I'm just back from a supplier of load-lock transfer modules, which machine builders fit into their wafer tools. It makes its own robot arms and wants the drive beneath them from us: a two-axis rotary drive for a vacuum wafer robot, delivered hanging in a service stand. It will take 300 a year.

- **Motion:** One axis turns the whole arm through at least 290 degrees. The other swings the crank that extends it, through at least 130. Both run at 120 degrees/s. Rated torque is 8 and 5 N m, with short peaks of 10 and 8.
- **Load:** Arm, blade and 200 mm wafer weigh 1.5 kg and reach 600 mm.
- **Behaviour:** Turning alone must leave the reach unchanged. No free play on reversing.
- **Arm:** The crank's hub has a 15 mm bore and a 5 mm key; its top is 46 mm above the chamber's seat face. A link sits 53 mm off the axis and 39 mm above that face, on two M4 screws 20 mm apart. A 3 mm suction hose and a 2 mm four-core lead come down the axis. Suction is used only with the chamber vented.
- **Chamber:** The drive is lowered from inside through a 246 mm port in the floor, with eight M6 threads on a 270 mm circle. Vacuum above, room air below. There is 400 mm of depth under the seat face.
- **Host:** 36 V for the motors, 60 W in all, and 5 V for sensors. Each axis gets one home signal, which must always tell which way home lies.
- **Handling:** At most 14 kg with the stand, on a bench place 350 mm square and 500 mm high, loose leads apart.

Price should sit in the middle of its field; a leak costs the customer more than we would save.

We have the usual precision shop: machining, grinding, sheet metal, welding and assembly, with outside foundries, moulders, platers and electronics suppliers.

# The design

The port decides most of this drive. Everything under the flange must pass a 246 mm hole, yet the arm asks for 8 N m without play. The arm's worst moment is 1.5 × 9.81 × 0.6 = 8.8 N m. Air pressure adds its own loads. It lifts the flange with 0.101 × π/4 × 254.5² = 5.1 kN, or 640 N on each of the eight M6 screws.

**Turning without changing the reach**

The simplest layout fixes both motors to the frame. If only the arm then turns through 290 degrees, the crank stays behind and swings 290 degrees against it, far past its 130. The host would have to run both axes together. So I hang the whole extension drive on a carriage that turns with the arm. The price is a motor and some leads that turn too.

Three parts share the axis: a fixed housing, a middle shaft that carries the arm, and an inner shaft for the crank. The inner shaft's 6 mm bore takes the 3 mm hose beside the 2 mm lead. It runs in two 6902 bearings at the ends of the middle shaft.

The middle shaft runs in two 35 × 55 × 10 angular contact bearings, 70 mm apart. The arm's moment loads each with 8.8 / 0.07 = 126 N. Air lifts the shaft with 0.101 × π/4 × 40² = 127 N, so I take a matched pair with 180 N of preload, clamped on two spacers ground to one length. The more common 62 mm bearing would leave the 66 mm housing tube a 2 mm wall, and the tube can't grow, because a belt passes it on both sides.

**Twenty to one inside the port**

Gravity loads neither axis, so I need no brakes. I choose 57 mm three-phase steppers and count steps; an encoder would add cost and two more signals. At 2 A a motor holds 0.6 N m. With 90% efficiency, 8 N m needs a ratio of at least 14.8. One belt stage from an 18-tooth pulley would need 267 teeth at 3 mm pitch, a wheel of 255 mm, which doesn't pass the port. A gearbox fits, but 0.1 degree of play in it moves the wafer 1 mm.

I therefore use two stages. A belt gives 72/18 = 4. Then a 1.2 mm stainless rope runs from a grooved capstan of 24 mm pitch diameter to a drum. The capstan is twenty rope diameters across, to spare the rope in bending. The rotation drum's pitch diameter is 120 mm, which makes the ratio 20; the extension drum's is 90 mm, which makes it 15. The joints stall at 0.6 × 20 × 0.9 = 10.8 N m and 8.1 N m.

At a stall the capstan pulls 0.6 × 4 / 0.012 = 200 N. Both rope ends are rigid, so I set the rope to 110 N and its legs then carry 210 and 10 N. Neither goes slack, and the rope breaks at 1200 N. A swaged ball keys its middle to the capstan. Another ball holds the upper end in the drum, and a stud with two nuts tensions the lower end.

The rotation motor hangs beside its drum, 90.5 mm from the axis. The gap to the drum is 90.5 - 28 - 61.5 = 1.0 mm. Its outer corner reaches 121.6 mm from the axis, against the port's 123. At the ends of its slots these gaps shrink to 0.5 and 0.4 mm. The belt goes round the housing over an idler.

**Keeping the air out**

Magnetic fluid seals would wear less, but two coaxial ones don't suit a middle price. I use vacuum shaft seals with two fluoroelastomer lips on hard-chromed lands. O-rings seal the flange and the housing. A cap closes the inner shaft's lower end. In it a welded header passes only four solid pins and a steel tube, so no cable jacket has to seal. The suction line below the cap is open to the chamber through the blade, though, so its hose and unions must be tight up to the host's valve. The cap, at 5 N m, also clamps the extension drum against the shaft's shoulder. I estimate 2.6 kN on 17 mm², about 150 MPa, and 6061-T6 yields at 240.

**Making 300 a year**

I turn and mill most of the aluminium pieces from 6061 bar, disc and plate. A cast housing would need tooling and nearly the same machining, and its pores could leak. Seats in one piece that must agree are cut in one holding wherever the tools can reach them all. The shafts, capstans and spacers are stainless 304. The lead plate, terminal bracket and flags are laser cut and folded from 5052. The stand is sawn 19 mm steel tube, welded and painted. It holds the flange by two of its eight holes, on acetal pads, with steel sleeves through them that carry the clamp. Motors, bearings, seals, belts, pulleys and ropes are bought.

Bare belts and ropes could catch fingers while the drive runs in its stand, and that I can't leave to care. A fixed guard therefore encloses stand, drive and loose plugs. Its wall is 1 mm 5052 sheet, folded to a ring and welded under a flat top. Four screws hold the top to the stand's arms, so only a tool opens it. In plain sheet it would weigh 1.4 kg and bring the whole to 14.2 kg; slots in the wall leave 0.8 kg. They are 8 mm wide and at least 27 mm from all that turns except the leads; ISO 13857 asks 20. The wall ends 10 mm above the bench, to let the host's leads out. Behind that gap the standard asks 80 mm, and the extension motor comes to √(61² + 45²) = 76, so the wall must reach 2 mm lower: a gap of 8 mm asks only 20.

**Leads and home**

There is no slip ring. The extension motor's lead and the sensor harness leave the carriage as tails, for a slack loop on the axis under the drive. The suction hose coils loosely round the rotation drum's hub, and hose and lead make slack turns under the cap for the crank's swing.

Each drum carries a flag that blocks an optical switch from home to beyond the nearer stop. The signal has one edge in the whole travel: clear means home lies one way, blocked the other. Buffers meet their stops 3 and 5 degrees beyond the working ranges.

**Putting it together**

The housing is loaded with seal and bearings and screwed under the flange; both shafts are lowered in together. The motor plate slides round the tube from the side. The rotation drum goes on before its capstan, because its rim wouldn't pass the wound rope. Its belt and motor come next. The carriage, extension drum, cap and second rope stage follow from below, then the extension motor, its belt and the leads, and the collar and arm post on top. The guard is lowered over it all and screwed down. After running in, it comes off once more and the ropes are set again.

**Against the brief**

- Range: met, with 330 and 150 degrees.
- Rated torque at 120 degrees/s: to be tested. The motors turn at 400 and 300 rpm and must give 0.44 and 0.37 N m there.
- Peaks: missed in motion at 2 A, by my sums, and to be tested. At standstill the joints give 10.8 and 8.1 N m by my estimate of the losses, and the seals' friction may eat the extension's 1% to spare. The peaks ask 0.56 and 0.59 of a motor's 0.6 N m, and a stepper gives less when it turns than when it holds. Before release both drivers must be set above 2 A and the ropes tightened to match; how far is to be worked out, within the 60 W, and the peaks measured there.
- Payload and reach: met in the bearings. At a stall the rope also pulls its overhung drum sideways with about 200 N. The lower main bearing then carries 126 + 200 × 98.5 / 70 = 407 N, against a static rating above 5 kN. If the crank took the whole moment, the lower inner one would see 8.8 / 0.153 + 200 × 200 / 153 = 319 N, against 2.2 kN. Sag at the wafer is to be tested.
- Reach unchanged by turning: met by the layout.
- Free play: the ropes have none; belts and keys are to be tested.
- Arm: met. The shaft, 15 mm with a 5 mm keyway, ends 46 mm and the post, 53 mm off the axis, 39 mm above the seat face. The post's M4 × 30 screws must give way to ones longer by the link's thickness.
- Hose and lead: met, though the header's tube narrows the suction to 1.4 mm, so its response is to be tested.
- Port: met under the flange, by 1.4 mm at the working setting. The flange's own pilot has the port's nominal 246 mm and needs a sliding fit. Its eight holes on 270 mm match the M6 threads. Depth: met by the drive, at about 350 mm; whether the leads' slack loop fits in the 50 mm below it is to be tested.
- Vacuum: to be leak tested, with the suction line.
- Power: the motors suit 36 V and the home switches 5 V. The watts are to be tested, at the raised current. Both axes at rated load give out 13 × 2.1 = 27 W, and at their peaks 18 × 2.1 = 38 W.
- Home signal: met. Each flag spans 20 degrees from home, and the stops lie 15 and 17 beyond it.
- Mass: about 13.7 kg by my sums, 0.8 kg of it the guard, and to be weighed. Bench place: met, 330 × 330 × 416 mm with the guard.
- Price: not costed; it must be, and set against rival drives, before release.

Some weak spots stay open. Changing the main seal means stripping the drive. A lost step goes unseen until the next homing. The customer must say whether he can work with both, or needs encoders. Set screws on flats carry the torque of the belt stages, and forcing an axis by hand can slip one; their grip must be worked out, at the raised current too. The guard covers the stand's arms, so it comes off before the stand is carried by them, and the drive must not run until it is back. That needs a guard switch that cuts the drivers, which isn't in the model yet. The model still lacks the higher driver current and the tighter ropes. The stand's pads also press on the flange's O-ring where they cross it, and the steel sleeves bear on the face beside it and reach 0.5 mm over the groove's edge, so the pads need a recess over the ring and the sleeves a flat beside it. Until then ring and face need a look before fitting.

design.py (build123d, millimetres) builds the pieces and their assembly, and ends with product, the parts list, where each made piece names the folder of its shop programs. Its other words: bodies: what moves as one, the first standing still; joins: how the copies of a body hold; joints: a tree, each at 0 in the pose drawn; couples: gears, screws, belts and cables; cables: drawn only; order: each copy with the way it comes from, and how far; show: about six seconds of the product at work; in_place: wound, tied or threaded where it sits; yearly: how many are made in a year; spec: the ratings, loads, sizes and flows of such a product; drives: what moves each axis; tools: tool points with their payload. Part 1 of 3:

FILE: design.py
"""Two-axis drive of a vacuum wafer transfer robot, without its arm, hanging in a service stand."""
from math import acos, atan2, cos, degrees, dist, pi, radians, sin

from build123d import *


# Threads and edges
PITCH = {3: 0.5, 4: 0.7, 6: 1.0}
CLEARANCE = {3: 3.4, 4: 4.5, 6: 6.6}
COUNTERBORE = {4: 8, 6: 11}
HEAD_DEPTH = {4: 4.4, 6: 6.4}
EDGE, SEAL_LEAD = 0.5, 1.5  # chamfers, and the length of one that leads a shaft into a seal's lips
PILOT_PLAY = 0.04
WASHER_T, STAND_WASHER_T, ROPE_WASHER_T = 0.8, 1.6, 0.5
PIN_TIGHT, PIN_SLIP, SEAT_GRIP = 3.98, 4.02, 0.01  # reamed holes for ISO 2338 dowels, and a bearing seat's interference
# Hubs and bearing rings at their shaft's or seat's size are H7/h6 sliding fits, unless a join presses them.
# Screws, set screws and plain nuts in room air take medium threadlocker; seals and the cap's thread take vacuum grease.

# Stand
TUBE, TUBE_WALL, TUBE_R = 19, 1.5, 2
STAND_W, STAND_H, STAND_FRONT, RUNNER_L = 289, 365, -102, 240
STAND_X = (STAND_W - TUBE) / 2
STAND_BACK = STAND_FRONT + RUNNER_L - TUBE / 2
UPRIGHT_L, CROSS_L = STAND_H - 2 * TUBE, STAND_W - 2 * TUBE
CAP_T, PAD_T, PAD_SINK, PAD_PILOT = 3, 5, 6.5, 2.3
STAND_HOLE, SLEEVE_D, SLEEVE_HOLE, SLEEVE_L = 8, 12, 12.5, TUBE - TUBE_WALL + PAD_T  # the bolts clamp through sleeves
PAD_SCREWS = (72, 200)  # from the front end

# Guard: a slotted wall under a flat top, round the stand, the drive and the loose plugs
GUARD_W, GUARD_T, GUARD_R, GUARD_GAP, GUARD_AT = 330, 1, 4, 10, (-13.5, -15.5)  # the gap lets the host's leads out
GUARD_SCREWS = (20, 220)  # from the arms' front end
GUARD_SLOT_W, GUARD_SLOT_L, GUARD_PITCH, GUARD_ROW = 8, 150, 13, 82  # two rows of 23 in each side

# Heights above the floor
Z_RIM = STAND_H + PAD_T
Z_DECK, Z_RECESS, Z_CONE, Z_FLANGE = Z_RIM + 12, 377, 367, 342
Z_COLLAR, COLLAR_T, Z_TIP = 378, 8, 416
Z_NECK, Z_PLATE, PLATE_T, Z_HOUSING = 322, 252, 10, 244
Z_PLATE_TOP = Z_PLATE + PLATE_T
Z_CARRIAGE, CARRIAGE_T, Z_BLOCK, Z_BAR, Z_BRACKET = 178, 8, 150, 144, 110
Z_UPPER_BELT, Z_LOWER_BELT = 280.5, 130.5

# Flange
# With its belts tensioned, all that hangs under the flange lies within a circle of 244 about the axis,
# and so drops straight through the chamber's port, which has the pilot's size.
FLANGE_D, FLANGE_PILOT_D, FLANGE_FOOT_D, RECESS_D = 286, 246, 188, 180
BOLT_R, BOLT_COUNT = STAND_X, 8
WELL_D, Z_WELL, THROAT_D, Z_THROAT = 80, 364, 46, 354
SPIGOT_D, SPIGOT_H, GLAND_D, GLAND_H, HOUSING_CORD = 56, 4, 62.8, 1.9, 2.5
CHAMBER_RING_D, CHAMBER_CORD, GROOVE_W, GROOVE_H = 247.24, 3.53, 4.5, 2.7  # AS568-273 O-ring
GROOVE_R = 127.25  # the ring is stretched 1.1% onto the groove's inner wall

# Bearings and seals: bore, outside, width
# The main bearings are an angular contact pair, back to back. Clamped on two spacers of one length they have 180 N of preload,
# which holds to 500 N along the axis; the air lifts the shaft with 127 N.
MAIN_BEARING, INNER_BEARING, CAPSTAN_BEARING = (35, 55, 10), (15, 28, 7), (8, 16, 5)
MAIN_SEAL, INNER_SEAL = (40, 50, 7), (18, 30, 7)  # two lips each, with grease between, on hard-chromed lands
BEARING_LIP, CAPSTAN_SEAT, INNER_SEAT = 1.1, CAPSTAN_BEARING[1] - SEAT_GRIP, INNER_BEARING[1] - SEAT_GRIP
Z_MAIN_BEARINGS, Z_MAIN_SEAL = (248, 318), 330
Z_INNER_BEARINGS, Z_INNER_SEAL = (212, 365), 373
Z_SHOULDER = Z_MAIN_BEARINGS[1] + MAIN_BEARING[2]
Z_SPACER = Z_MAIN_BEARINGS[0] + MAIN_BEARING[2]

# Stepped round pieces are lists of (diameter, height at which it ends), from below.
HOUSING_D, PLATE_BORE = 66, 70
HOUSING_OUT = [(96, Z_PLATE), (PLATE_BORE - PILOT_PLAY, Z_PLATE_TOP), (HOUSING_D, Z_NECK), (106, Z_FLANGE), (SPIGOT_D - PILOT_PLAY, Z_FLANGE + SPIGOT_H)]
HOUSING_IN = [(MAIN_BEARING[1], Z_SHOULDER), (MAIN_SEAL[1], Z_MAIN_SEAL + MAIN_SEAL[2]), (44, Z_FLANGE + SPIGOT_H)]
HOUSING_BOLT_R, HOUSING_BOLT_ANGLE, HOUSING_THREAD = 42, 75, 12
SHIM_T, RETAINER_BORE, Z_RETAINER, RETAINER_THREAD = 0.5, 49, 240, 7
Z_SHIM = Z_MAIN_BEARINGS[0] - SHIM_T
SLIP_D = MAIN_BEARING[1] - 0.1
RETAINER_OUT, RETAINER_IN = [(71, Z_HOUSING), (SLIP_D, Z_SHIM)], [(RETAINER_BORE, Z_SHIM)]
OUTER_SPACER = [(SLIP_D, Z_MAIN_BEARINGS[1])], [(50, Z_MAIN_BEARINGS[1])]
INNER_SPACER = [(40, Z_MAIN_BEARINGS[1])], [(MAIN_BEARING[0] + 0.1, Z_MAIN_BEARINGS[1])]

# Middle shaft, collar and arm post
Z_MIDDLE, Z_HEAD, Z_MIDDLE_TOP, Z_DRUM_SEAT = Z_INNER_BEARINGS[0], 368, 381, 222
COLLAR_D, COLLAR_BORE, COLLAR_BOLT_R, COLLAR_BEVEL_W, COLLAR_BEVEL_H = 154, 40, 25.5, 6, 3
COLLAR_IN = [(COLLAR_BORE, 3.5), (26, 6), (36, COLLAR_T)]  # the lip keeps the inner seal in against the air's pressure
MIDDLE_OUT = [(MAIN_BEARING[0], Z_SHOULDER), (MAIN_SEAL[0], Z_HEAD), (60, Z_COLLAR), (COLLAR_BORE - PILOT_PLAY, Z_MIDDLE_TOP)]
MIDDLE_IN = [(INNER_SEAT, Z_MIDDLE + INNER_BEARING[2]), (24, Z_INNER_BEARINGS[1]), (INNER_SEAT, Z_INNER_SEAL), (INNER_SEAL[1], Z_MIDDLE_TOP)]
KEY_W, KEY_L, KEY_FLOOR, KEY_ROOF, Z_KEY = 6, 14, 14, 20.3, 232  # DIN 6885 A
POST_ANGLE, POST_R, POST_L, POST_W, POST_H, POST_PITCH = 212, 53, 32, 16, 23, 20
DOWEL_HOLE = 6.5  # blind depth
NUT_D, NUT_H, NUT_HOLE_R, NUT_HOLE = 52, 9.5, 22, 4  # the drum's locknut is turned by a pin socket in its face

# Inner shaft and feedthrough
Z_INNER, Z_INNER_THREAD, Z_PRELOAD, Z_CRANK = 143, 199.5, 209, 388
INNER_BORE, INNER_END_D, INNER_FLAT = 6, 12, 5.5
Z_HUB, Z_HUB_TOP, Z_HUB_SCREW, HUB_SCREW_ANGLES = 153, 180, 157.5, (130, 220)
HUB_KEY_W, HUB_KEY_L, HUB_KEY_FLOOR, HUB_KEY_ROOF, Z_HUB_KEY = 3, 20, 4.2, 7.4, 168.5  # DIN 6885 A, one size down to leave the bore its wall
# The cap is tightened to 5 N m and clamps the hub against the neck's shoulder. The neck lies just under the root of the locknut's thread,
# and both chamfers there are small, so that a flat seat is left between them
INNER_NECK_D, NECK_EDGE, HUB_EDGE = 13.7, 0.1, 0.3
# The lower ring slides on a g6 seat, the upper is pressed on an m5 seat, and the shaft is relieved between them
SLIDING_SEAT, RELIEVED_D, PRESSED_SEAT = INNER_BEARING[0] - SEAT_GRIP, 14.6, INNER_BEARING[0] + SEAT_GRIP
INNER_OUT = [(INNER_END_D, Z_HUB_TOP), (INNER_NECK_D, Z_INNER_THREAD), (INNER_BEARING[0], Z_PRELOAD + 2), (SLIDING_SEAT, Z_INNER_BEARINGS[0] + INNER_BEARING[2] + 2),
             (RELIEVED_D, Z_INNER_BEARINGS[1] - 1), (PRESSED_SEAT, Z_INNER_BEARINGS[1] + INNER_BEARING[2]), (INNER_SEAL[0], Z_CRANK), (INNER_BEARING[0], Z_TIP)]
CRANK_KEY_W, CRANK_KEY_L, CRANK_KEY_FLOOR, Z_CRANK_KEY, CRANK_KEY_ANGLE = 5, 20, 4.5, 401, -35  # DIN 6885 A
PRELOAD_RING = [(18.5, Z_MIDDLE)], [(INNER_BEARING[0] + 0.1, Z_MIDDLE)]
Z_FEED, FEED_AF, FEED_HEX_H, FEED_D, FEED_CORD = 133, 17, 7, 19, 1.5
# The vacuum wall is a hermetic header, laser welded against a shoulder in the cap. Only its solid pins and its steel tube pass it
Z_HEADER, HEADER_D, HEADER_T, POTTING_D = 137, 9, 1.5, 11
HEADER_TUBE, HEADER_PIN_D, HEADER_PIN_L, HOSE_GRIP = (1.4, 2), 0.5, 2, 6  # the tube's bore and outside
FEED_IN = [(POTTING_D, Z_HEADER), (HEADER_D + PILOT_PLAY, Z_HEADER + HEADER_T), (7.5, 140),  # potting, header, shoulder
           (11, 141.7), (INNER_END_D, 149.5), (INNER_END_D + 0.2, 151), (14.4, Z_HUB)]  # core, thread, land, gland
POTTING_H, SUCTION_D, SUCTION_X, LEAD_D, LEAD_X, SENSOR_LEAD_D = Z_HEADER - Z_FEED, 3, -1.3, 2, 1.7, 3
HEADER_PINS = [(LEAD_X + x, y) for x in (-0.6, 0.6) for y in (-0.6, 0.6)]

# Threads on the shafts: diameter, pitch, from, to
MIDDLE_THREAD = (MAIN_BEARING[0], 1.5, Z_MIDDLE, Z_DRUM_SEAT + 1)
INNER_THREAD = (INNER_BEARING[0], 1, Z_INNER_THREAD, Z_PRELOAD + 1)
FEED_THREAD = (INNER_END_D, 1, Z_INNER, 150)

# Rope stages
CENTRES, ROTATION_ANGLE, EXTENSION_ANGLE = 74, 296, 221
ROTATION_RANGE, EXTENSION_RANGE = 165, 75
# Each rope breaks at 1200 N and is set to 110 N, again after running in. Both its ends are rigid, so the drive's pull splits between the legs:
# 177 and 43 N at rated torque, 210 and 10 N with the motor stalled.
ROPE_D, ROPE_LEAD, CAPSTAN_PITCH_R = 1.2, 1.35, 12
CAPSTAN_D, CAPSTAN_ROOT_D, CAPSTAN_TIP, CAPSTAN_BOSS_D, RELIEF_D, END_PLAY = 23.5, 22.7, 0.4, 10.5, 22, 0.2
SPINDLE_D, SPINDLE_FLAT, FLAT_L = CAPSTAN_BEARING[0], 3.3, 6
ROTATION_ROPE = dict(radius=60, z=224.5, wrap=190, turns=7, angle=ROTATION_ANGLE, ramp=36)
EXTENSION_ROPE = dict(radius=45, z=168.5, wrap=88, turns=3, angle=EXTENSION_ANGLE, ramp=60)
# One swaged ball keys the rope's middle to the capstan, and one holds its upper end in the drum. The rope dips to each in a slot with a rounded floor
BALL_D, BALL_HOLE, BALL_SINK, BALL_SLOT_W, CAPSTAN_RAMP_R, RAMP_R = 3.2, 3.3, 2.3, 1.6, 6, 10
# The lower end leaves the track round a ramp and runs straight into a stud, which drops into a slot that holds its flats.
# A nut on each side of the drum's wall sets the tension and locks it, with 3 mm of travel either way. Lengths run from the ramp's end
STUD_D, STUD_L, STUD_START, SHANK_D, SHANK_L, SHANK_FLATS, STUD_SLOT_W = 3, 28, 7.5, 4.5, 8, 3, 3.2
ANCHOR_W, ANCHOR_R, ANCHOR_WINDOWS = 13, 3.2, [(16, 23), (27, 40)]

# Drums
SEAT_H, MEMBER_D, MEMBER_BOLT_R, MEMBER_THREAD, MEMBER_SINK = 1.5, 70, 31, 10, 3
Z_MEMBER = Z_CARRIAGE + CARRIAGE_T - SEAT_H
Z_DRUM, Z_DRUM_WEB, Z_DRUM_TRAY, Z_DRUM_TOP, DRUM_D = 213, 221, 231, 236, 123
DRUM_OUT = [(MEMBER_D - PILOT_PLAY, Z_DRUM), (DRUM_D, Z_DRUM + 1.5), (2 * ROTATION_ROPE["radius"] - ROPE_D, Z_DRUM_TOP - 1.5), (DRUM_D, Z_DRUM_TOP), (45, Z_MAIN_BEARINGS[0])]
DRUM_IN = [(54, Z_DRUM_SEAT), (MAIN_BEARING[0], Z_MAIN_BEARINGS[0])]
DRUM_POCKET, DRUM_TRAY = (36, 49, 203, 490), (24, 49)  # inner and outer radius; a pocket's two angles leave the stud its metal
FLAG_SEAT_R, FLAG_SEAT_L, FLAG_SEAT_W = 51, 12, 27
Z_WHEEL, Z_WHEEL_WEB, Z_WHEEL_TOP, HUB_D, WHEEL_D = 161, 172, 176, 26, 93
WHEEL_OUT = [(HUB_D, Z_WHEEL), (WHEEL_D, Z_WHEEL + 1.5), (2 * EXTENSION_ROPE["radius"] - ROPE_D, Z_WHEEL_TOP - 1.5), (WHEEL_D, Z_WHEEL_TOP), (HUB_D, Z_HUB_TOP)]
WHEEL_POCKET = (14, 32, 105, 340)

# Stops, flags and home sensors
STOP_R, WHEEL_STOP_R, WHEEL_STOP_ANGLE = 42, 40, 125
ROTATION_BUFFER, EXTENSION_BUFFER = (4, 12, 12), (4, 7, 6)  # bore, outside, height; each stands on its drum, shut in by the piece above
STOP_PIN_D, STOP_PIN_L, STOP_PIN_TIGHT, WHEEL_STOP_HOLE = 6, 20, 5.98, 10.5
STOP_SLOT_W, STOP_SLOT_H, OVERTRAVEL = 8.5, 5, 4
SENSOR_R, SENSOR_PITCH, ROTATION_SENSOR_ANGLE, EXTENSION_SENSOR_ANGLE = 56, 15, 336, 352
FLAG_T, FLAG_W, FLAG_PITCH, FLAG_MARGIN, FLAG_THREAD = 1, 20, 7, 4, 6
ROTATION_FLAG, EXTENSION_FLAG = (50, 13), (40, 10)  # radius of the screws, height
# Each flag blocks its beam from home to beyond the nearer stop, so the signal has one edge in the whole travel:
# clear, home lies toward minus; blocked, toward plus. The extension's beam is blocked whenever the arm is folded.
ROTATION_HOME, EXTENSION_HOME, FLAG_HALF = -153, -63, degrees(atan2(FLAG_W / 2, SENSOR_R))
DRUM_FLAG_ANGLE, WHEEL_FLAG_ANGLE = ROTATION_SENSOR_ANGLE - ROTATION_HOME + FLAG_HALF, EXTENSION_SENSOR_ANGLE - EXTENSION_HOME + FLAG_HALF

# Belt stages, HTD 3M
BELT_PITCH, BELT_W, BELT_T, CORD_LINE = 3, 9, 1.2, 0.38
LARGE_TEETH, SMALL_TEETH, IDLER_TEETH = 72, 18, 14
PULLEY_W, PULLEY_FACE, IDLER_W, HUB_SCREW = 13, 10, 12, 10
IDLER_R, IDLER_ANGLE, IDLER_POST_D = 45.5, 219, 8
IDLER_POST_H = Z_UPPER_BELT - IDLER_W / 2 - Z_PLATE_TOP

# Motors, NEMA 23 face
MOTOR_W, MOTOR_EAR, MOTOR_D, MOTOR_L, MOTOR_PITCH, MOTOR_PILOT = 57, 5, 56, 56, 47.14, 38.1
MOTOR_SHAFT_D, MOTOR_SHAFT_L, MOTOR_FLAT, MOTOR_LEAD_DROP = 6.35, 21, 2.7, 42
MOTOR_SINK, MOTOR_STEP = 5, -29.5  # the step under the plate that brings the shaft into its pulley
MOTOR_HOLE, TENSION_TRAVEL = MOTOR_PILOT + 0.2, 3
ROTATION_MOTOR_R, ROTATION_MOTOR_ANGLE = 90.5, 97  # for a 480 mm belt
ROTATION_SLOT_ENDS = (90, 91.5)  # from the axis; the motor clears the drum at one end and the chamber's port at the other
EXTENSION_CENTRES, EXTENSION_BELT_ANGLE = 62.1, -12  # for a 270 mm belt

# Motor plate, capstan frame and harness guide
PLATE_R, FORK_W, FORK_ANGLE, LOBE_R, LOBE_W = 52, HOUSING_D + 1, 153, 64, 26
MOTOR_LOBE = [(30, -83), (30, 34), (-26, 34), (-47, -11), (-47, -83)]
PORT_PLAY = 1.5  # the lobe ends in an arc about the axis, so far inside the chamber's port
MOTOR_LOBE_R = FLANGE_PILOT_D / 2 - PORT_PLAY
FRAME_IN, FRAME_OUT, FRAME_W, Z_FRAME, FRAME_R = 11, 16, 40, 188, 1.5
WINDOW_W, Z_SILL, Z_LINTEL, WINDOW_R = 29, 198, 243, 4.2
GUIDE_T, GUIDE_ANGLE, GUIDE_EYE, GUIDE_EYE_D = 3, 220, (-53, -68), 44
# The guide's outer horn is set back to pass the chamber's port
GUIDE_OUTLINE = [(-86, -83), (-75, -88), (-70, -94), (-36, -97), (-26, -70), (-24, -36), (-39, -35), (-43, -27), (-83, -28), (-80, -42), (-84, -66), (-82, -76)]

# Carriage
CARRIAGE_R, CARRIAGE_BORE, BLOCK_IN, BLOCK_OUT, BLOCK_W, BLOCK_POCKET = 56, 32, 12, 22, 42, 27
BLOCK_H, BAR_T = Z_CARRIAGE - Z_BLOCK, Z_BLOCK - Z_BAR
PORT_W, PORT_H, PORT_R, PORT_Z, CUP_D, CUP_H = 23, 20, 3.2, 13.5, 28, 3
BAR_ANGLE, BAR_W, BAR_END = -7.5, 35, 56
BRACKET_W, BRACKET_H, FLOOR_T, FLOOR_END = 58, Z_BAR - Z_BRACKET, 6, -31
WALL_IN, WALL_OUT, LUG_END, LUG_T = 27, 33, 51, 10
TONGUE_END, TONGUE_T, TONGUE_W = -12, 6, 32
BRACKET_SCREWS = [(-6, -10), (37, -10)]
SIDE_THREAD, SIDE_CLIP_SCREW = 7.5, (-11, FLOOR_T / 2)

# Sheet brackets
SHEET_T, LEAD_T = 1.5, 2.5
LEAD_PLATE_H, LEAD_PLATE_BACK, LEAD_TAB_W, LEAD_TAB_L, LEAD_SCREWS = 60, 62, 20, 26, (-14, 14)
LEAD_LIP_W, LEAD_LIP_TOP = 10, 48
GROMMET_HOLE, UNION_D, UNION_HOLE, UNION_X, UNION_TOP, UNION_L = 8, 8, 8.5, 16, 12, 17
CLIP_REACH, CLIP_FOOT, COIL_R, LEAD_CLIP_R = 6, 1.6, 46.5, 52
COIL_ANGLE = 130  # the hose's clip, which leads it over the carriage's rim between the extension flag's sweep and the block
HARNESS_D, HARNESS_CLIP_REACH, HARNESS_CLIP_ANGLE = 8, 12, 70  # its clip sits behind the board, on a screw into the motor bracket
CLIP_H, HARNESS_CLIP_H = (SUCTION_D + CLIP_FOOT) / 2, (HARNESS_D + CLIP_FOOT) / 2
UNION_Y = LEAD_PLATE_BACK - LEAD_TAB_W / 2
TERMINAL_L, TERMINAL_W, EYE_AT, EYE_D, EYE_BORE = 46, 31, (-10, 26), 47, 36
TERMINAL_STUDS, STANDOFF_D, STANDOFF_L = [(10, -3), (37, -3)], 4.2, 6

# Boards
BOARD_T, BOARD_HOLE, SPACER_L = 1.6, 3.2, 4
BOARD_W, BOARD_H, BOARD_EDGE, Z_BOARD = 38, 104, 59, 46
BOARD_SCREWS = [(30, 29), (47, 29), (30, FLOOR_T / 2)]  # on the back of the motor bracket
BOARD_HOLES = [(BOARD_EDGE - x, Z_BRACKET + z - Z_BOARD) for x, z in BOARD_SCREWS]
TERMINAL_BOARD_W, TERMINAL_BOARD_H, TERMINAL_BOARD_AT = 43, 35, (2, -12)
TERMINAL_HOLES = [(x - TERMINAL_BOARD_AT[0], y - TERMINAL_BOARD_AT[1]) for x, y in TERMINAL_STUDS]
# Sockets: middle of the mouth on the board, and the way that it faces.
HARNESS_SOCKET, HOME_SOCKET, BLADE_SOCKET, SERVICE_SOCKET = (24.5, 80, 180), (5, BOARD_H, 90), (BOARD_W, 54, 0), (-8, 31, 180)
LATCH_SOCKET, HOST_SOCKET = (TERMINAL_BOARD_W / 2, 29, 0), (TERMINAL_BOARD_W / 2, 0, 270)
HARNESS_SHELL, HOME_SHELL, BLADE_SHELL = (9.9, 16.2, 7.4), (7.6, 7.9, 4.8), (7.6, 9.9, 4.8)  # depth, width, height
SERVICE_SHELL = (8.9, 58.4, 9)
HARNESS_PEGS, PLUG_OUT = [(-4.6, -2.35), (-4.6, 2.35)], 9  # Micro-Fit 3.0


def polar(radius, angle):
    return radius * cos(radians(angle)), radius * sin(radians(angle))


def bolt_circle(radius, count, start=0):
    return [polar(radius, start + k * 360 / count) for k in range(count)]


def up(z):
    return Pos(0, 0, z)


def radial(angle, radius=0, z=0):
    """A place on a spoke from the main axis, with x pointing outward."""
    return Rot(0, 0, angle) * Pos(radius, 0, z)


def spots(place, points):
    return [tuple((place * Pos(*p)).position)[:2] for p in points]


def pair(angle, radius, pitch):
    return spots(radial(angle, radius), [(0, -pitch / 2), (0, pitch / 2)])


FLIP, OUTWARD, INWARD = Rot(180, 0, 0), Rot(0, 90, 0), Rot(0, -90, 0)
UPPER = radial(ROTATION_ANGLE, CENTRES)
LOWER = radial(EXTENSION_ANGLE, CENTRES)
IDLER = radial(IDLER_ANGLE, IDLER_R)
UPPER_MOTOR = radial(ROTATION_MOTOR_ANGLE, ROTATION_MOTOR_R) * Rot(0, 0, -90)
PUMP_PORT = UPPER_MOTOR * Pos(-38, -14.5)
LOWER_MOTOR = Pos(LOWER.position) * Pos(*polar(EXTENSION_CENTRES, EXTENSION_BELT_ANGLE)) * Rot(0, 0, BAR_ANGLE)
BAR_HEAD = LOWER_MOTOR.inverse() * LOWER
LEAD_CLIP, HOSE_CLIP = radial(90, LEAD_CLIP_R + CLIP_REACH), radial(COIL_ANGLE, COIL_R + CLIP_REACH)
CENTRE = [(0, 0)]

# Hole patterns
CHAMBER_BOLTS = bolt_circle(BOLT_R, BOLT_COUNT)
HOUSING_BOLTS = bolt_circle(HOUSING_BOLT_R, 4, HOUSING_BOLT_ANGLE)
RETAINER_SCREWS = bolt_circle(32, 4, 30)
PLATE_SCREWS = [polar(HOUSING_BOLT_R, a) for a in (235, 280, 10, 55)]
PLATE_DOWEL = [polar(HOUSING_BOLT_R, 325)]
FIXED_STOP, DRUM_STOP = [polar(STOP_R, ROTATION_ANGLE)], [polar(STOP_R, ROTATION_ANGLE + 180)]
WHEEL_STOP = [polar(WHEEL_STOP_R, WHEEL_STOP_ANGLE)]
NUT_HOLES, NUT_SCREWS = bolt_circle(NUT_HOLE_R, 4, 45), bolt_circle(NUT_HOLE_R, 2)
COLLAR_SCREWS, COLLAR_DOWEL = bolt_circle(COLLAR_BOLT_R, 4, 45), [(-COLLAR_BOLT_R, 0)]
POST_SCREWS = [(-POST_PITCH / 2, 0), (POST_PITCH / 2, 0)]
MEMBER_SCREWS, MEMBER_DOWEL = bolt_circle(MEMBER_BOLT_R, 6), [polar(MEMBER_BOLT_R, 270)]
FRAME_SCREWS, FRAME_DOWELS = [(10.5, -7.5), (10.5, 7.5)], [(-4, -15), (-4, 15)]
BLOCK_SCREWS, BLOCK_DOWELS = [(12, -16.5), (12, 16.5)], [(-6, -17), (-6, 17)]
MOTOR_SCREWS = [(x * MOTOR_PITCH / 2, y * MOTOR_PITCH / 2) for x in (-1, 1) for y in (-1, 1)]
GUIDE_SCREWS = pair(GUIDE_ANGLE, 58, 11)


def stepped(steps, base, side=1):
    """Corner points (r, z) of a stepped outside (side 1) or bore (side -1), with its edges chamfered."""
    points = [(steps[0][0] / 2 - side * EDGE, 0), (steps[0][0] / 2, EDGE)]
    for (d, top), (following, _) in zip(steps, steps[1:]):
        a, b, z = d / 2, following / 2, top - base
        edge = EDGE if abs(b - a) > 1 else 0.3
        if abs(b - a) < edge:
            points += [(a, z - EDGE), (b, z + EDGE)]
        elif (b - a) * side > 0:
            points += [(a, z), (b - side * edge, z), (b, z + edge)]
        else:
            points += [(a, z - edge), (a - side * edge, z), (b, z)]
    r, z = steps[-1][0] / 2, steps[-1][1] - base
    return points + [(r, z - EDGE), (r - side * EDGE, z)]


def led_in(points, d, z, way):
    """The profile with its chamfer at that corner drawn out, up (1) or down (-1), to lead into a seal."""
    return [(d / 2, z + way * SEAL_LEAD) if point == (d / 2, z + way * EDGE) else point for point in points]


def narrowed(points, d, z, edge):
    """The profile with a smaller chamfer at that corner."""
    corner = (d / 2, z)
    return [tuple(c + (p - c) * edge / dist(point, corner) for p, c in zip(point, corner)) if dist(point, corner) <= EDGE else point for point in points]


def half_section(points):
    with BuildSketch(Plane.XZ) as section:
        with BuildLine():
            Polyline(*points, close=True)
        make_face()
    return section.sketch


def turned(base, outside, inside):
    return half_section(stepped(outside, base) + stepped(inside, base, -1)[::-1])


def ring(bore, outside, z0, z1):
    return half_section([(bore / 2, z0), (outside / 2, z0), (outside / 2, z1), (bore / 2, z1)])


def holes(points, d, z0, z1, plane=Plane.XY):
    with Locations(*[plane.location * Pos(x, y, (z0 + z1) / 2) for x, y in points]):
        Cylinder(d / 2, abs(z1 - z0), mode=Mode.SUBTRACT)


def blind_threads(points, size, mouth, depth, plane=Plane.XY):
    """Tapped from the mouth over depth (signed), drilled three pitches further."""
    holes(points, size, mouth, mouth + depth, plane)
    holes(points, size - PITCH[size], mouth, mouth + depth + 3 * PITCH[size] * depth / abs(depth), plane)


def spoke_plane(angle, z=0):
    """Looks outward along a spoke; its y is up."""
    return Plane(origin=(0, 0, z), x_dir=(*polar(1, angle + 90), 0), z_dir=(*polar(1, angle), 0))


def rounded(sketch, outer, inner):
    """The outline with its outside and inside corners rounded."""
    face = sketch.face()
    corners = {outer: [], inner: []}
    for vertex in face.outer_wire().vertices():
        filled = sum(face.is_inside(Vector(vertex) + Vector(*polar(0.05, a + 1))) for a in range(0, 360, 10))
        if abs(filled - 18) > 1:
            corners[outer if filled < 18 else inner].append(Vector(vertex))
    for radius, places in corners.items():
        if places:
            face = face.fillet_2d(radius, [v for v in face.vertices() if any((Vector(v) - p).length < 1e-4 for p in places)])
    return face


def tongue(place, start, end, width, mode=Mode.ADD):
    with Locations(place * Pos((start + end) / 2, 0)):
        Rectangle(end - start, width, mode=mode)


# ---------------------------------------------------------------- stand

def tube_section(plane):
    with BuildSketch(plane) as section:
        RectangleRounded(TUBE, TUBE, TUBE_R)
        RectangleRounded(TUBE - 2 * TUBE_WALL, TUBE - 2 * TUBE_WALL, TUBE_R - TUBE_WALL, mode=Mode.SUBTRACT)
    return section.sketch


def make_tube(length):
    with BuildPart() as tube:
        extrude(tube_section(Plane.YZ), length)
    return tube.part


def make_foot():
    return make_tube(RUNNER_L)


def make_upright():
    return make_tube(UPRIGHT_L)


def make_cross_tube():
    return make_tube(CROSS_L)


def make_stand_arm():
    with BuildPart() as arm:
        extrude(tube_section(Plane.YZ), RUNNER_L)
        holes([(-STAND_FRONT, 0)], STAND_HOLE, -TUBE / 2, 0)
        holes([(-STAND_FRONT, 0)], SLEEVE_HOLE, 0, TUBE / 2)
        holes([(x, 0) for x in PAD_SCREWS + GUARD_SCREWS], PAD_PILOT, 0, TUBE / 2)
    return arm.part


def make_crush_sleeve():
    return make_ring(STAND_HOLE, SLEEVE_D, SLEEVE_L)


def make_pad():
    with BuildPart() as pad:
        with Locations((RUNNER_L / 2, 0, PAD_T / 2)):
            Box(RUNNER_L + 2 * CAP_T, TUBE, PAD_T)
        holes([(-STAND_FRONT, 0)], SLEEVE_HOLE, 0, PAD_T)
        holes([(x, 0) for x in GUARD_SCREWS], CLEARANCE[3], 0, PAD_T)
        with Locations(*[(x, 0, PAD_T) for x in PAD_SCREWS]):
            CounterSinkHole(CLEARANCE[3] / 2, PAD_SINK / 2, counter_sink_angle=90)
    return pad.part


def make_guard_wall():
    height = Z_RIM - GUARD_GAP
    with BuildPart() as wall:
        with BuildSketch():
            RectangleRounded(GUARD_W, GUARD_W, GUARD_R)
            RectangleRounded(GUARD_W - 2 * GUARD_T, GUARD_W - 2 * GUARD_T, GUARD_R - GUARD_T, mode=Mode.SUBTRACT)
        extrude(amount=height)
        for plane in (Plane.XZ, Plane.YZ):
            with BuildSketch(plane):
                with Locations(*[(k * GUARD_PITCH, height / 2 + side * GUARD_ROW) for k in range(-11, 12) for side in (-1, 1)]):
                    SlotOverall(GUARD_SLOT_L, GUARD_SLOT_W, rotation=90)
            extrude(amount=GUARD_W, both=True, mode=Mode.SUBTRACT)
    return wall.part


def make_guard_top():
    """Rests on the pads, round the flange."""
    x0, y0 = GUARD_AT
    with BuildPart() as top:
        with BuildSketch():
            RectangleRounded(GUARD_W, GUARD_W, GUARD_R)
        extrude(amount=GUARD_T)
        holes([(-x0, -y0)], FLANGE_D + 2, 0, GUARD_T)
        holes([(x - x0, STAND_FRONT + y - y0) for x in (-STAND_X, STAND_X) for y in GUARD_SCREWS], CLEARANCE[3], 0, GUARD_T)
    return top.part


# ---------------------------------------------------------------- fixed group

FLANGE_H = Z_DECK - Z_FLANGE
FLANGE_OUT = [(r, z - Z_FLANGE) for r, z in [
    (FLANGE_FOOT_D / 2, Z_FLANGE), (FLANGE_PILOT_D / 2, Z_CONE), (FLANGE_PILOT_D / 2, Z_RIM), (FLANGE_D / 2 - EDGE, Z_RIM),
    (FLANGE_D / 2, Z_RIM + EDGE), (FLANGE_D / 2, Z_DECK - EDGE), (FLANGE_D / 2 - EDGE, Z_DECK)]]
FLANGE_SEAT = stepped([(GLAND_D, GLAND_H), (SPIGOT_D, SPIGOT_H + 1), (THROAT_D, Z_THROAT - Z_FLANGE)], 0, -1)[:-2]
FLANGE_WELL = [(r, z - Z_FLANGE) for r, z in [
    (THROAT_D / 2, Z_THROAT), (WELL_D / 2, Z_WELL), (WELL_D / 2, Z_RECESS - EDGE), (WELL_D / 2 + EDGE, Z_RECESS),
    (RECESS_D / 2, Z_RECESS), (RECESS_D / 2, Z_DECK - EDGE), (RECESS_D / 2 + EDGE, Z_DECK)]]


def make_flange():
    rim = Z_RIM - Z_FLANGE
    with BuildPart() as flange:
        revolve(half_section(FLANGE_OUT + (FLANGE_SEAT + FLANGE_WELL)[::-1]))
        revolve(ring(2 * GROOVE_R - GROOVE_W, 2 * GROOVE_R + GROOVE_W, rim, rim + GROOVE_H), mode=Mode.SUBTRACT)
        with Locations(*[(x, y, FLANGE_H) for x, y in CHAMBER_BOLTS]):
            CounterBoreHole(CLEARANCE[6] / 2, COUNTERBORE[6] / 2, HEAD_DEPTH[6])
        blind_threads(HOUSING_BOLTS, 6, 0, HOUSING_THREAD)
    return flange.part


def make_housing():
    foot = Z_PLATE - Z_HOUSING
    with BuildPart() as housing:
        revolve(turned(Z_HOUSING, HOUSING_OUT, HOUSING_IN))
        holes(HOUSING_BOLTS, CLEARANCE[6], Z_NECK - Z_HOUSING, Z_FLANGE - Z_HOUSING)
        holes(HOUSING_BOLTS, COUNTERBORE[4], 0, foot)  # ways for the driver
        holes(PLATE_SCREWS, CLEARANCE[4], 0, foot)
        holes(PLATE_SCREWS, COUNTERBORE[4], 0, HEAD_DEPTH[4])
        holes(PLATE_DOWEL, PIN_TIGHT, 0, foot)
        holes(FIXED_STOP, STOP_PIN_TIGHT, 0, foot)
        blind_threads(RETAINER_SCREWS, 3, 0, RETAINER_THREAD)
    return housing.part


def make_sleeve(base, outside, inside):
    with BuildPart() as sleeve:
        revolve(turned(base, outside, inside))
    return sleeve.part


def make_ring(bore, outside, height):
    with BuildPart() as plain:
        revolve(ring(bore, outside, 0, height))
    return plain.part


def make_outer_spacer():
    return make_sleeve(Z_SPACER, *OUTER_SPACER)


def make_inner_spacer():
    return make_sleeve(Z_SPACER, *INNER_SPACER)


def make_preload_ring():
    return make_sleeve(Z_PRELOAD, *PRELOAD_RING)


def make_idler_post():
    with BuildPart() as post:
        revolve(half_section([(0, 0), *stepped([(IDLER_POST_D, IDLER_POST_H)], 0), (0, IDLER_POST_H)]))
        holes(CENTRE, 4.2, 0, IDLER_POST_H)
    return post.part


def make_shim():
    return make_ring(RETAINER_BORE, SLIP_D - 0.3, SHIM_T)


def make_retainer():
    with BuildPart() as retainer:
        revolve(turned(Z_RETAINER, RETAINER_OUT, RETAINER_IN))
        holes(RETAINER_SCREWS, CLEARANCE[3], 0, Z_HOUSING - Z_RETAINER)
    return retainer.part


def tension_slots(place, points, width, angle, travel=TENSION_TRAVEL):
    """Slots along which a motor slides to tension its belt."""
    with BuildSketch() as slots:
        with Locations(*[place * Pos(*point) for point in points]):
            SlotCenterToCenter(travel, width, rotation=angle)
    return slots.sketch


def rotation_slots(points, width):
    inner, outer = ROTATION_SLOT_ENDS
    return tension_slots(UPPER_MOTOR * Pos(0, (inner + outer) / 2 - ROTATION_MOTOR_R), points, width, 90, outer - inner)


def dowel_slot(place, dowels):
    """The second of two dowels goes into a slot, which takes up the error in their distance."""
    with BuildSketch() as slot:
        with Locations(place * Pos(*dowels[1])):
            SlotCenterToCenter(0.6, PIN_SLIP, rotation=90)
    return slot.sketch


def motor_plate_outline():
    with BuildSketch() as outline:
        Circle(PLATE_R)
        tongue(radial(ROTATION_ANGLE), 0, CENTRES + FRAME_OUT, FRAME_W)
        Polygon(*spots(UPPER_MOTOR, MOTOR_LOBE), align=None)
        Circle(MOTOR_LOBE_R, mode=Mode.INTERSECT)
        tongue(radial(ROTATION_SENSOR_ANGLE) * Pos(0, -LOBE_W / 2), 0, LOBE_R, 2 * LOBE_W)
        tongue(radial(GUIDE_ANGLE) * Pos(0, -7), 0, LOBE_R, LOBE_W + 12)
        with Locations(radial(FORK_ANGLE, PLATE_R)):
            SlotCenterToCenter(2 * PLATE_R, FORK_W, mode=Mode.SUBTRACT)
    return rounded(outline.sketch, FRAME_R, 6.5)


def make_motor_plate():
    with BuildPart() as plate:
        extrude(motor_plate_outline(), PLATE_T)
        holes(CENTRE, PLATE_BORE, 0, PLATE_T)
        extrude(rotation_slots(CENTRE, MOTOR_HOLE), PLATE_T, mode=Mode.SUBTRACT)
        extrude(rotation_slots(MOTOR_SCREWS, CLEARANCE[4]), PLATE_T, mode=Mode.SUBTRACT)
        holes(PLATE_SCREWS + GUIDE_SCREWS + spots(IDLER, CENTRE), 4, 0, PLATE_T)
        holes(PLATE_DOWEL + spots(UPPER, FRAME_DOWELS), PIN_SLIP, 0, PLATE_T)
        extrude(dowel_slot(UPPER, FRAME_DOWELS), PLATE_T, mode=Mode.SUBTRACT)
        holes(pair(ROTATION_SENSOR_ANGLE, SENSOR_R, SENSOR_PITCH) + spots(LEAD_CLIP, CENTRE), 3, 0, PLATE_T)
        with BuildSketch():
            tongue(UPPER_MOTOR * Rot(0, 0, 90), MOTOR_STEP, MOTOR_W, 2 * MOTOR_W)
        extrude(amount=MOTOR_SINK, mode=Mode.SUBTRACT)
        holes(spots(UPPER, CENTRE), SPINDLE_D + 2, 0, PLATE_T)
        holes(spots(PUMP_PORT, CENTRE), UNION_HOLE, 0, PLATE_T)
        with Locations(*[(x, y, PLATE_T) for x, y in spots(UPPER, FRAME_SCREWS)]):
            CounterBoreHole(CLEARANCE[4] / 2, COUNTERBORE[4] / 2, HEAD_DEPTH[4])
    return plate.part


def frame_outline():
    with BuildSketch() as outline:
        tongue(Pos(), -FRAME_IN, FRAME_OUT, FRAME_W)
        fillet(outline.vertices(), FRAME_R)
    return outline.sketch


def make_capstan_frame():
    height, lintel = Z_PLATE - Z_FRAME, Z_LINTEL - Z_FRAME
    with BuildPart() as frame:
        extrude(frame_outline(), height)
        with BuildSketch(Plane.YZ):
            with Locations((0, (Z_SILL + Z_LINTEL) / 2 - Z_FRAME)):
                RectangleRounded(WINDOW_W, Z_LINTEL - Z_SILL, WINDOW_R)
        extrude(amount=FRAME_OUT, both=True, mode=Mode.SUBTRACT)
        holes(CENTRE, CAPSTAN_SEAT, 0, height)
        holes(FRAME_SCREWS, 4, lintel, height)
        holes(FRAME_DOWELS, PIN_TIGHT, height - DOWEL_HOLE, height)
    return frame.part


def make_harness_guide():
    with BuildPart() as guide:
        with BuildSketch() as outline:
            Polygon(*GUIDE_OUTLINE, align=None)
            fillet(outline.vertices(), 2)
        extrude(amount=GUIDE_T)
        holes([GUIDE_EYE], GUIDE_EYE_D, 0, GUIDE_T)
        holes(GUIDE_SCREWS, CLEARANCE[4], 0, GUIDE_T)
    return guide.part


# ---------------------------------------------------------------- shafts

MIDDLE_PROFILE = led_in(stepped(MIDDLE_OUT, Z_MIDDLE), MAIN_SEAL[0], Z_SHOULDER - Z_MIDDLE, 1)
INNER_PROFILE = led_in(narrowed(stepped(INNER_OUT, Z_INNER), INNER_NECK_D, Z_HUB_TOP - Z_INNER, NECK_EDGE), INNER_SEAL[0], Z_CRANK - Z_INNER, -1)
COLLAR_PROFILE = stepped([(COLLAR_D, COLLAR_T)], 0)[:2] + [(COLLAR_D / 2, COLLAR_T - COLLAR_BEVEL_H), (COLLAR_D / 2 - COLLAR_BEVEL_W, COLLAR_T)]


def make_middle_shaft():
    with BuildPart() as shaft:
        revolve(half_section(MIDDLE_PROFILE + stepped(MIDDLE_IN, Z_MIDDLE, -1)[::-1]))
        holes(COLLAR_SCREWS, 4, Z_HEAD - Z_MIDDLE, Z_COLLAR - Z_MIDDLE)
        holes(COLLAR_DOWEL, PIN_TIGHT, Z_HEAD - Z_MIDDLE, Z_COLLAR - Z_MIDDLE)
        with BuildSketch(spoke_plane(0, Z_KEY - Z_MIDDLE).offset(KEY_FLOOR)):
            SlotOverall(KEY_L, KEY_W, rotation=90)
        extrude(amount=KEY_W, mode=Mode.SUBTRACT)
    return shaft.part


def make_drum_locknut():
    """Four holes in its face take a pin socket; two set screws lock it against the keyed drum."""
    with BuildPart() as nut:
        revolve(turned(0, [(NUT_D, NUT_H)], [(MIDDLE_THREAD[0], NUT_H)]))
        holes(NUT_HOLES, NUT_HOLE, 0, NUT_H)
        holes(NUT_SCREWS, 4, 0, NUT_H)
    return nut.part


def make_collar():
    with BuildPart() as collar:
        revolve(half_section(COLLAR_PROFILE + stepped(COLLAR_IN, 0, -1)[::-1]))
        with Locations(*[(x, y, COLLAR_T) for x, y in COLLAR_SCREWS]):
            CounterBoreHole(CLEARANCE[4] / 2, COUNTERBORE[4] / 2, HEAD_DEPTH[4])
        holes(spots(Pos(POST_R, 0), POST_SCREWS), 4, 0, COLLAR_T)
        holes(COLLAR_DOWEL + [(POST_R, 0)], PIN_SLIP, 0, COLLAR_T)
    return collar.part


def make_arm_post():
    with BuildPart() as post:
        with BuildSketch():
            RectangleRounded(POST_L, POST_W, FRAME_R)
        extrude(amount=POST_H)
        holes(POST_SCREWS, CLEARANCE[4], 0, POST_H)
        holes(CENTRE, PIN_TIGHT, 0, DOWEL_HOLE)
    return post.part


def flat(angle, z, distance, length=FLAT_L):
    """A flat for a set screw, at that distance from the axis."""
    with Locations(radial(angle, distance + 2, z)):
        Box(4, 16, length, mode=Mode.SUBTRACT)


def make_inner_shaft():
    with BuildPart() as shaft:
        revolve(half_section(INNER_PROFILE + stepped([(INNER_BORE, Z_TIP)], Z_INNER, -1)[::-1]))
        for angle in HUB_SCREW_ANGLES:
            flat(angle - CRANK_KEY_ANGLE, Z_HUB_SCREW - Z_INNER, INNER_FLAT, 5)
        with BuildSketch(spoke_plane(0, Z_CRANK_KEY - Z_INNER).offset(CRANK_KEY_FLOOR)):
            SlotOverall(CRANK_KEY_L, CRANK_KEY_W, rotation=90)
        extrude(amount=CRANK_KEY_W, mode=Mode.SUBTRACT)
        with BuildSketch(spoke_plane(0, Z_HUB_KEY - Z_INNER).offset(HUB_KEY_FLOOR)):
            SlotOverall(HUB_KEY_L, HUB_KEY_W, rotation=90)
        extrude(amount=HUB_KEY_W, mode=Mode.SUBTRACT)
    return shaft.part


def make_feedthrough_cap():
    height = Z_HUB - Z_FEED
    with BuildPart() as cap:
        revolve(half_section([(0, 0), *stepped([(FEED_D, Z_HUB)], Z_FEED), (0, height)]))
        with BuildSketch():
            Circle(FEED_D)
            RegularPolygon(FEED_AF / 2, 6, major_radius=False, mode=Mode.SUBTRACT)
        extrude(amount=FEED_HEX_H, mode=Mode.SUBTRACT)
        floor = 0
        for d, top in FEED_IN:
            holes(CENTRE, d, floor, top - Z_FEED)
            floor = top - Z_FEED
    return cap.part


def make_potting():
    """Epoxy on the air side that grips the lead's jacket and covers its solder joints; it doesn't have to seal."""
    with BuildPart() as potting:
        revolve(ring(0, POTTING_D - PILOT_PLAY, 0, POTTING_H))
        holes([(SUCTION_X, 0)], HEADER_TUBE[1], 0, POTTING_H)
        holes([(LEAD_X, 0)], SENSOR_LEAD_D, 0, POTTING_H - HEADER_PIN_L)
        holes(HEADER_PINS, HEADER_PIN_D, 0, POTTING_H)
    return potting.part


# ---------------------------------------------------------------- rope stages

def rope_layout(rope):
    """The angle at which the rope leaves the drum, its rise a millimetre, and the height of its ends from the middle."""
    leave = degrees(acos((rope["radius"] + CAPSTAN_PITCH_R) / CENTRES))
    slope = ROPE_LEAD / (2 * pi * CAPSTAN_PITCH_R)
    half = CAPSTAN_PITCH_R * radians(180 * rope["turns"] - leave) + CENTRES * sin(radians(leave)) + rope["radius"] * radians(rope["wrap"])
    return leave, slope, half * slope


def ball_dip(pitch_r, ramp_r):
    """The angle over which the rope dips from its track to a ball."""
    return degrees(acos(1 - BALL_SINK / (pitch_r - ramp_r)))


def ball_floor(pitch_r, ramp_r):
    """The floor of the rope's slot through a ball's pocket on +x: flat under the ball, then rounded up to the track, and out along its tangent."""
    dip, track = ball_dip(pitch_r, ramp_r), pitch_r - ROPE_D / 2 + 0.02
    floor = track - BALL_SINK
    corner = (track - floor * cos(radians(dip))) / sin(radians(dip))
    (x, y), = spots(radial(dip, track), [(0, 4)])
    with BuildLine() as line:
        FilletPolyline((x, y), (floor, corner), (floor, -corner), (x, -y), radius=ramp_r - ROPE_D / 2)
    return line.wire()


def ball_seat(place, pitch_r, ramp_r):
    """The pocket for a ball on the x axis of place, and the slot in which the rope reaches it."""
    floor = ball_floor(pitch_r, ramp_r)
    start, end = floor @ 0, floor @ 1
    outside = Wire.make_polygon([end, (pitch_r, end.Y), (pitch_r, start.Y), start], close=False)
    extrude(place * Face(Wire(floor.edges() + outside.edges())), BALL_SLOT_W / 2, both=True, mode=Mode.SUBTRACT)
    holes(CENTRE, BALL_HOLE, pitch_r - BALL_SINK - BALL_D / 2, pitch_r + 2, Plane(place * OUTWARD))


def ball_anchor(rope, base=0):
    """The spoke on which the ball at the rope's upper end lies."""
    leave, _, rise = rope_layout(rope)
    return radial(rope["angle"] - leave - rope["wrap"] - ball_dip(rope["radius"], RAMP_R), 0, rope["z"] + rise - base)


def stud_anchor(rope, base=0):
    """The end of the ramp round which the rope's lower end leaves the track; x points along the stud, and y to the ramp's centre."""
    leave, _, rise = rope_layout(rope)
    centre = radial(rope["angle"] + leave + rope["wrap"], rope["radius"] - RAMP_R, rope["z"] - rise - base)
    return centre * radial(rope["ramp"], RAMP_R) * Rot(0, 0, 90)


def anchor_plan(rope):
    return stud_anchor(rope, stud_anchor(rope).position.Z)


def anchor_windows(rope):
    with BuildSketch() as windows:
        for start, end in ANCHOR_WINDOWS:
            with Locations(anchor_plan(rope) * Pos((start + end) / 2, 0)):
                RectangleRounded(end - start, ANCHOR_W, ANCHOR_R)
    return windows.sketch


def stud_slot(rope):
    """Open to the drum's underside: it follows the ramp, whose wall carries the rope, and runs on straight through the wall between the windows."""
    radius = RAMP_R + (STUD_SLOT_W - ROPE_D) / 2
    with BuildLine() as path:
        ramp = CenterArc((0, RAMP_R), radius, -90 - rope["ramp"], rope["ramp"] + degrees(acos(RAMP_R / radius)))
        Line(ramp @ 1, (ANCHOR_WINDOWS[1][0] + 1, 0))
    return anchor_plan(rope) * Face(path.wire().offset_2d(STUD_SLOT_W / 2))


def stud_slot_top(rope, base):
    return stud_anchor(rope, base).position.Z + SHANK_D / 2 + 0.1


def arc_pocket(inner, outer, start, end):
    with BuildSketch() as pocket:
        SlotArc(Edge.make_circle((inner + outer) / 2, start_angle=start, end_angle=end), outer - inner)
    return pocket.sketch


def rope_anchors(rope, base, bottom, top):
    ball_seat(ball_anchor(rope, base), rope["radius"], RAMP_R)
    extrude(up(bottom) * anchor_windows(rope), top - bottom, mode=Mode.SUBTRACT)
    extrude(up(bottom) * stud_slot(rope), stud_slot_top(rope, base) - bottom, dir=(0, 0, 1), mode=Mode.SUBTRACT)


def flag_seat():
    with BuildSketch() as seat:
        with Locations(radial(DRUM_FLAG_ANGLE, FLAG_SEAT_R)):
            RectangleRounded(FLAG_SEAT_L, FLAG_SEAT_W, ANCHOR_R)
    return seat.sketch

def make_rotation_drum():
    """Rope drum, in one piece with the member that carries the carriage."""
    bottom, web, tray, top = (z - Z_MEMBER for z in (Z_DRUM, Z_DRUM_WEB, Z_DRUM_TRAY, Z_DRUM_TOP))
    with BuildPart() as drum:
        revolve(turned(Z_MEMBER, DRUM_OUT, DRUM_IN))
        extrude(up(bottom) * arc_pocket(*DRUM_POCKET), web - bottom, dir=(0, 0, 1), mode=Mode.SUBTRACT)
        revolve(ring(2 * DRUM_TRAY[0], 2 * DRUM_TRAY[1], tray, top), mode=Mode.SUBTRACT)
        extrude(Plane.XY.offset(tray) * flag_seat(), top - tray, mode=Mode.SUBTRACT)
        rope_anchors(ROTATION_ROPE, Z_MEMBER, bottom, top)
        with BuildSketch():
            tongue(radial(POST_ANGLE), 0, KEY_ROOF, KEY_W)
        extrude(amount=Z_MAIN_BEARINGS[0] - Z_MEMBER, mode=Mode.SUBTRACT)
        blind_threads(MEMBER_SCREWS, 4, 0, MEMBER_THREAD)
        holes(MEMBER_DOWEL, PIN_TIGHT, 0, DOWEL_HOLE)
        holes(DRUM_STOP, PIN_TIGHT, web, tray)
        blind_threads(pair(DRUM_FLAG_ANGLE, ROTATION_FLAG[0], FLAG_PITCH), 3, tray, -FLAG_THREAD)
    return drum.part


WHEEL_BORE = narrowed(stepped([(INNER_END_D, Z_HUB_TOP)], Z_HUB, -1), INNER_END_D, Z_HUB_TOP - Z_HUB, HUB_EDGE)


def make_extension_drum():
    bottom, web, top = (z - Z_HUB for z in (Z_WHEEL, Z_WHEEL_WEB, Z_WHEEL_TOP))
    with BuildPart() as drum:
        revolve(half_section(stepped(WHEEL_OUT, Z_HUB) + WHEEL_BORE[::-1]))
        extrude(up(bottom) * arc_pocket(*WHEEL_POCKET), web - bottom, dir=(0, 0, 1), mode=Mode.SUBTRACT)
        rope_anchors(EXTENSION_ROPE, Z_HUB, bottom, top)
        with BuildSketch():
            tongue(radial(CRANK_KEY_ANGLE), 0, HUB_KEY_ROOF, HUB_KEY_W)
        extrude(amount=Z_HUB_TOP - Z_HUB, mode=Mode.SUBTRACT)
        for angle in HUB_SCREW_ANGLES:
            holes(CENTRE, 4, 0, HUB_D / 2, spoke_plane(angle, Z_HUB_SCREW - Z_HUB))
        holes(WHEEL_STOP, PIN_TIGHT, top - WHEEL_STOP_HOLE, top)
        blind_threads(pair(WHEEL_FLAG_ANGLE, EXTENSION_FLAG[0], FLAG_PITCH), 3, bottom, FLAG_THREAD)
    return drum.part


# Capstans: lower end, set screw, relief, top of the grooves, upper end. Their shafts: ends, and the pulley's set screw.
ROTATION_CAPSTAN = dict(base=Z_SILL + BEARING_LIP, screw=206, relief=(213, 215.5), crown=234, top=Z_LINTEL - BEARING_LIP - END_PLAY,
                        middle=ROTATION_ROPE["z"], shaft=(192, 298), pulley=Z_UPPER_BELT + HUB_SCREW)
EXTENSION_CAPSTAN = dict(base=Z_BLOCK + BEARING_LIP, screw=156, relief=(160, 162.5), crown=175, top=Z_CARRIAGE - BEARING_LIP - END_PLAY,
                         middle=EXTENSION_ROPE["z"], shaft=(113, 183), pulley=Z_LOWER_BELT - HUB_SCREW)


def capstan_steps(sizes):
    low, high = sizes["relief"]
    return [(CAPSTAN_BOSS_D, sizes["base"] + 1), (CAPSTAN_D, low), (RELIEF_D, high), (CAPSTAN_D, sizes["crown"]), (CAPSTAN_BOSS_D, sizes["top"])]


def make_capstan(sizes):
    base, root, depth = sizes["base"], CAPSTAN_ROOT_D / 2, (CAPSTAN_D - CAPSTAN_ROOT_D) / 2 + 0.05
    vee = half_section([(root, -CAPSTAN_TIP / 2), (root + depth, -CAPSTAN_TIP / 2 - depth), (root + depth, CAPSTAN_TIP / 2 + depth), (root, CAPSTAN_TIP / 2)])
    turn = Solid.sweep(vee.face(), Edge.make_helix(ROPE_LEAD, ROPE_LEAD, root), is_frenet=True)
    first = int((sizes["relief"][1] - sizes["middle"] - 0.6) // ROPE_LEAD)
    last = int((sizes["crown"] - sizes["middle"] + 0.6) // ROPE_LEAD)
    with BuildPart() as capstan:
        revolve(half_section(stepped(capstan_steps(sizes), base) + [(SPINDLE_D / 2, sizes["top"] - base), (SPINDLE_D / 2, 0)]))
        for k in range(first, last + 1):
            add(Pos(0, 0, sizes["middle"] - base + k * ROPE_LEAD) * turn, mode=Mode.SUBTRACT)
        holes(CENTRE, 4, 0, CAPSTAN_D / 2, spoke_plane(0, sizes["screw"] - base))
        ball_seat(up(sizes["middle"] - base), CAPSTAN_PITCH_R, CAPSTAN_RAMP_R)
    return capstan.part


def make_rotation_capstan():
    return make_capstan(ROTATION_CAPSTAN)


def make_extension_capstan():
    return make_capstan(EXTENSION_CAPSTAN)


def make_spindle(sizes):
    low, high = sizes["shaft"]
    with BuildPart() as spindle:
        revolve(half_section([(0, 0), *stepped([(SPINDLE_D, high)], low), (0, high - low)]))
        for z in (sizes["screw"], sizes["pulley"]):
            flat(0, z - low, SPINDLE_FLAT)
    return spindle.part


def make_rotation_spindle():
    return make_spindle(ROTATION_CAPSTAN)


def make_extension_spindle():
    return make_spindle(EXTENSION_CAPSTAN)


def make_rope(rope):
    """From one anchor round the drum, across to the capstan, round it, and back across to the other anchor."""
    leave, slope, rise = rope_layout(rope)

    def coil(x, radius, start, sweep_angle, z):
        helix = Edge.make_helix(2 * pi * radius * slope, radius * radians(abs(sweep_angle)) * slope, radius, lefthand=sweep_angle < 0)
        return Pos(x, 0, z) * Rot(0, 0, start) * helix

    on_capstan = 360 * rope["turns"] - 2 * leave
    low = coil(0, rope["radius"], leave + rope["wrap"], -rope["wrap"], -rise)
    middle = coil(CENTRES, CAPSTAN_PITCH_R, 180 + leave, on_capstan, -on_capstan / 720 * ROPE_LEAD)
    high = coil(0, rope["radius"], -leave, -rope["wrap"], -(low @ 1).Z)
    path = Wire([*low.edges(), Edge.make_line(low @ 1, middle @ 0), *middle.edges(), Edge.make_line(middle @ 1, high @ 0), *high.edges()])
    ends = (-leave - rope["wrap"] + 1, leave + rope["wrap"] - 361)
    with BuildPart() as wire_rope:
        with BuildSketch(Plane(origin=low @ 0, z_dir=low % 0)):
            Circle(ROPE_D / 2)
        sweep(path=path)
        with Locations(*[radial(angle, rope["radius"], side * (rise - EDGE) / 2) for angle, side in zip(ends, (1, -1))]):
            Cylinder(0.35 * ROPE_D, rise + EDGE)
        with BuildSketch(Plane.XZ.rotated((0, 0, min(ends)))):
            with Locations((rope["radius"], 0)):
                Circle(0.28 * ROPE_D)
        revolve(revolution_arc=max(ends) - min(ends))
    return wire_rope.part


def angle_section(foot, height, t):
    """A sheet with one bend of radius t: the foot lies on z = 0 from x = 0 to foot (signed), the leg's inner face is at x = 0."""
    way = foot / abs(foot)
    with BuildSketch(Plane.XZ) as section:
        with BuildLine():
            FilletPolyline((foot, 0), (-way * t, 0), (-way * t, height), radius=2 * t)
            FilletPolyline((foot, t), (0, t), (0, height), radius=t)
            Line((foot, 0), (foot, t))
            Line((0, height), (-way * t, height))
        make_face()
    return section.sketch


def flag_screw_x(sizes):
    return sizes[0] - SENSOR_R + FLAG_T / 2


def make_flag(sizes):
    x = flag_screw_x(sizes)
    with BuildPart() as flag:
        extrude(angle_section(x - FLAG_MARGIN, sizes[1], FLAG_T), FLAG_W / 2, both=True)
        holes(pair(0, x, FLAG_PITCH), CLEARANCE[3], 0, FLAG_T)
    return flag.part


def make_rotation_flag():
    return make_flag(ROTATION_FLAG)


def make_extension_flag():
    return make_flag(EXTENSION_FLAG)


# ---------------------------------------------------------------- carriage

def carriage_plate_outline():
    with BuildSketch() as outline:
        Circle(CARRIAGE_R)
        tongue(radial(EXTENSION_ANGLE), 0, CENTRES + BLOCK_OUT, BLOCK_W)
        tongue(radial(EXTENSION_SENSOR_ANGLE), 0, LOBE_R, LOBE_W)
    return rounded(outline.sketch, FRAME_R, 6.5)


def stop_slot():
    reach = EXTENSION_RANGE + OVERTRAVEL
    with BuildSketch() as slot:
        SlotArc(Edge.make_circle(WHEEL_STOP_R, start_angle=WHEEL_STOP_ANGLE - reach, end_angle=WHEEL_STOP_ANGLE + reach), STOP_SLOT_W)
    return slot.sketch
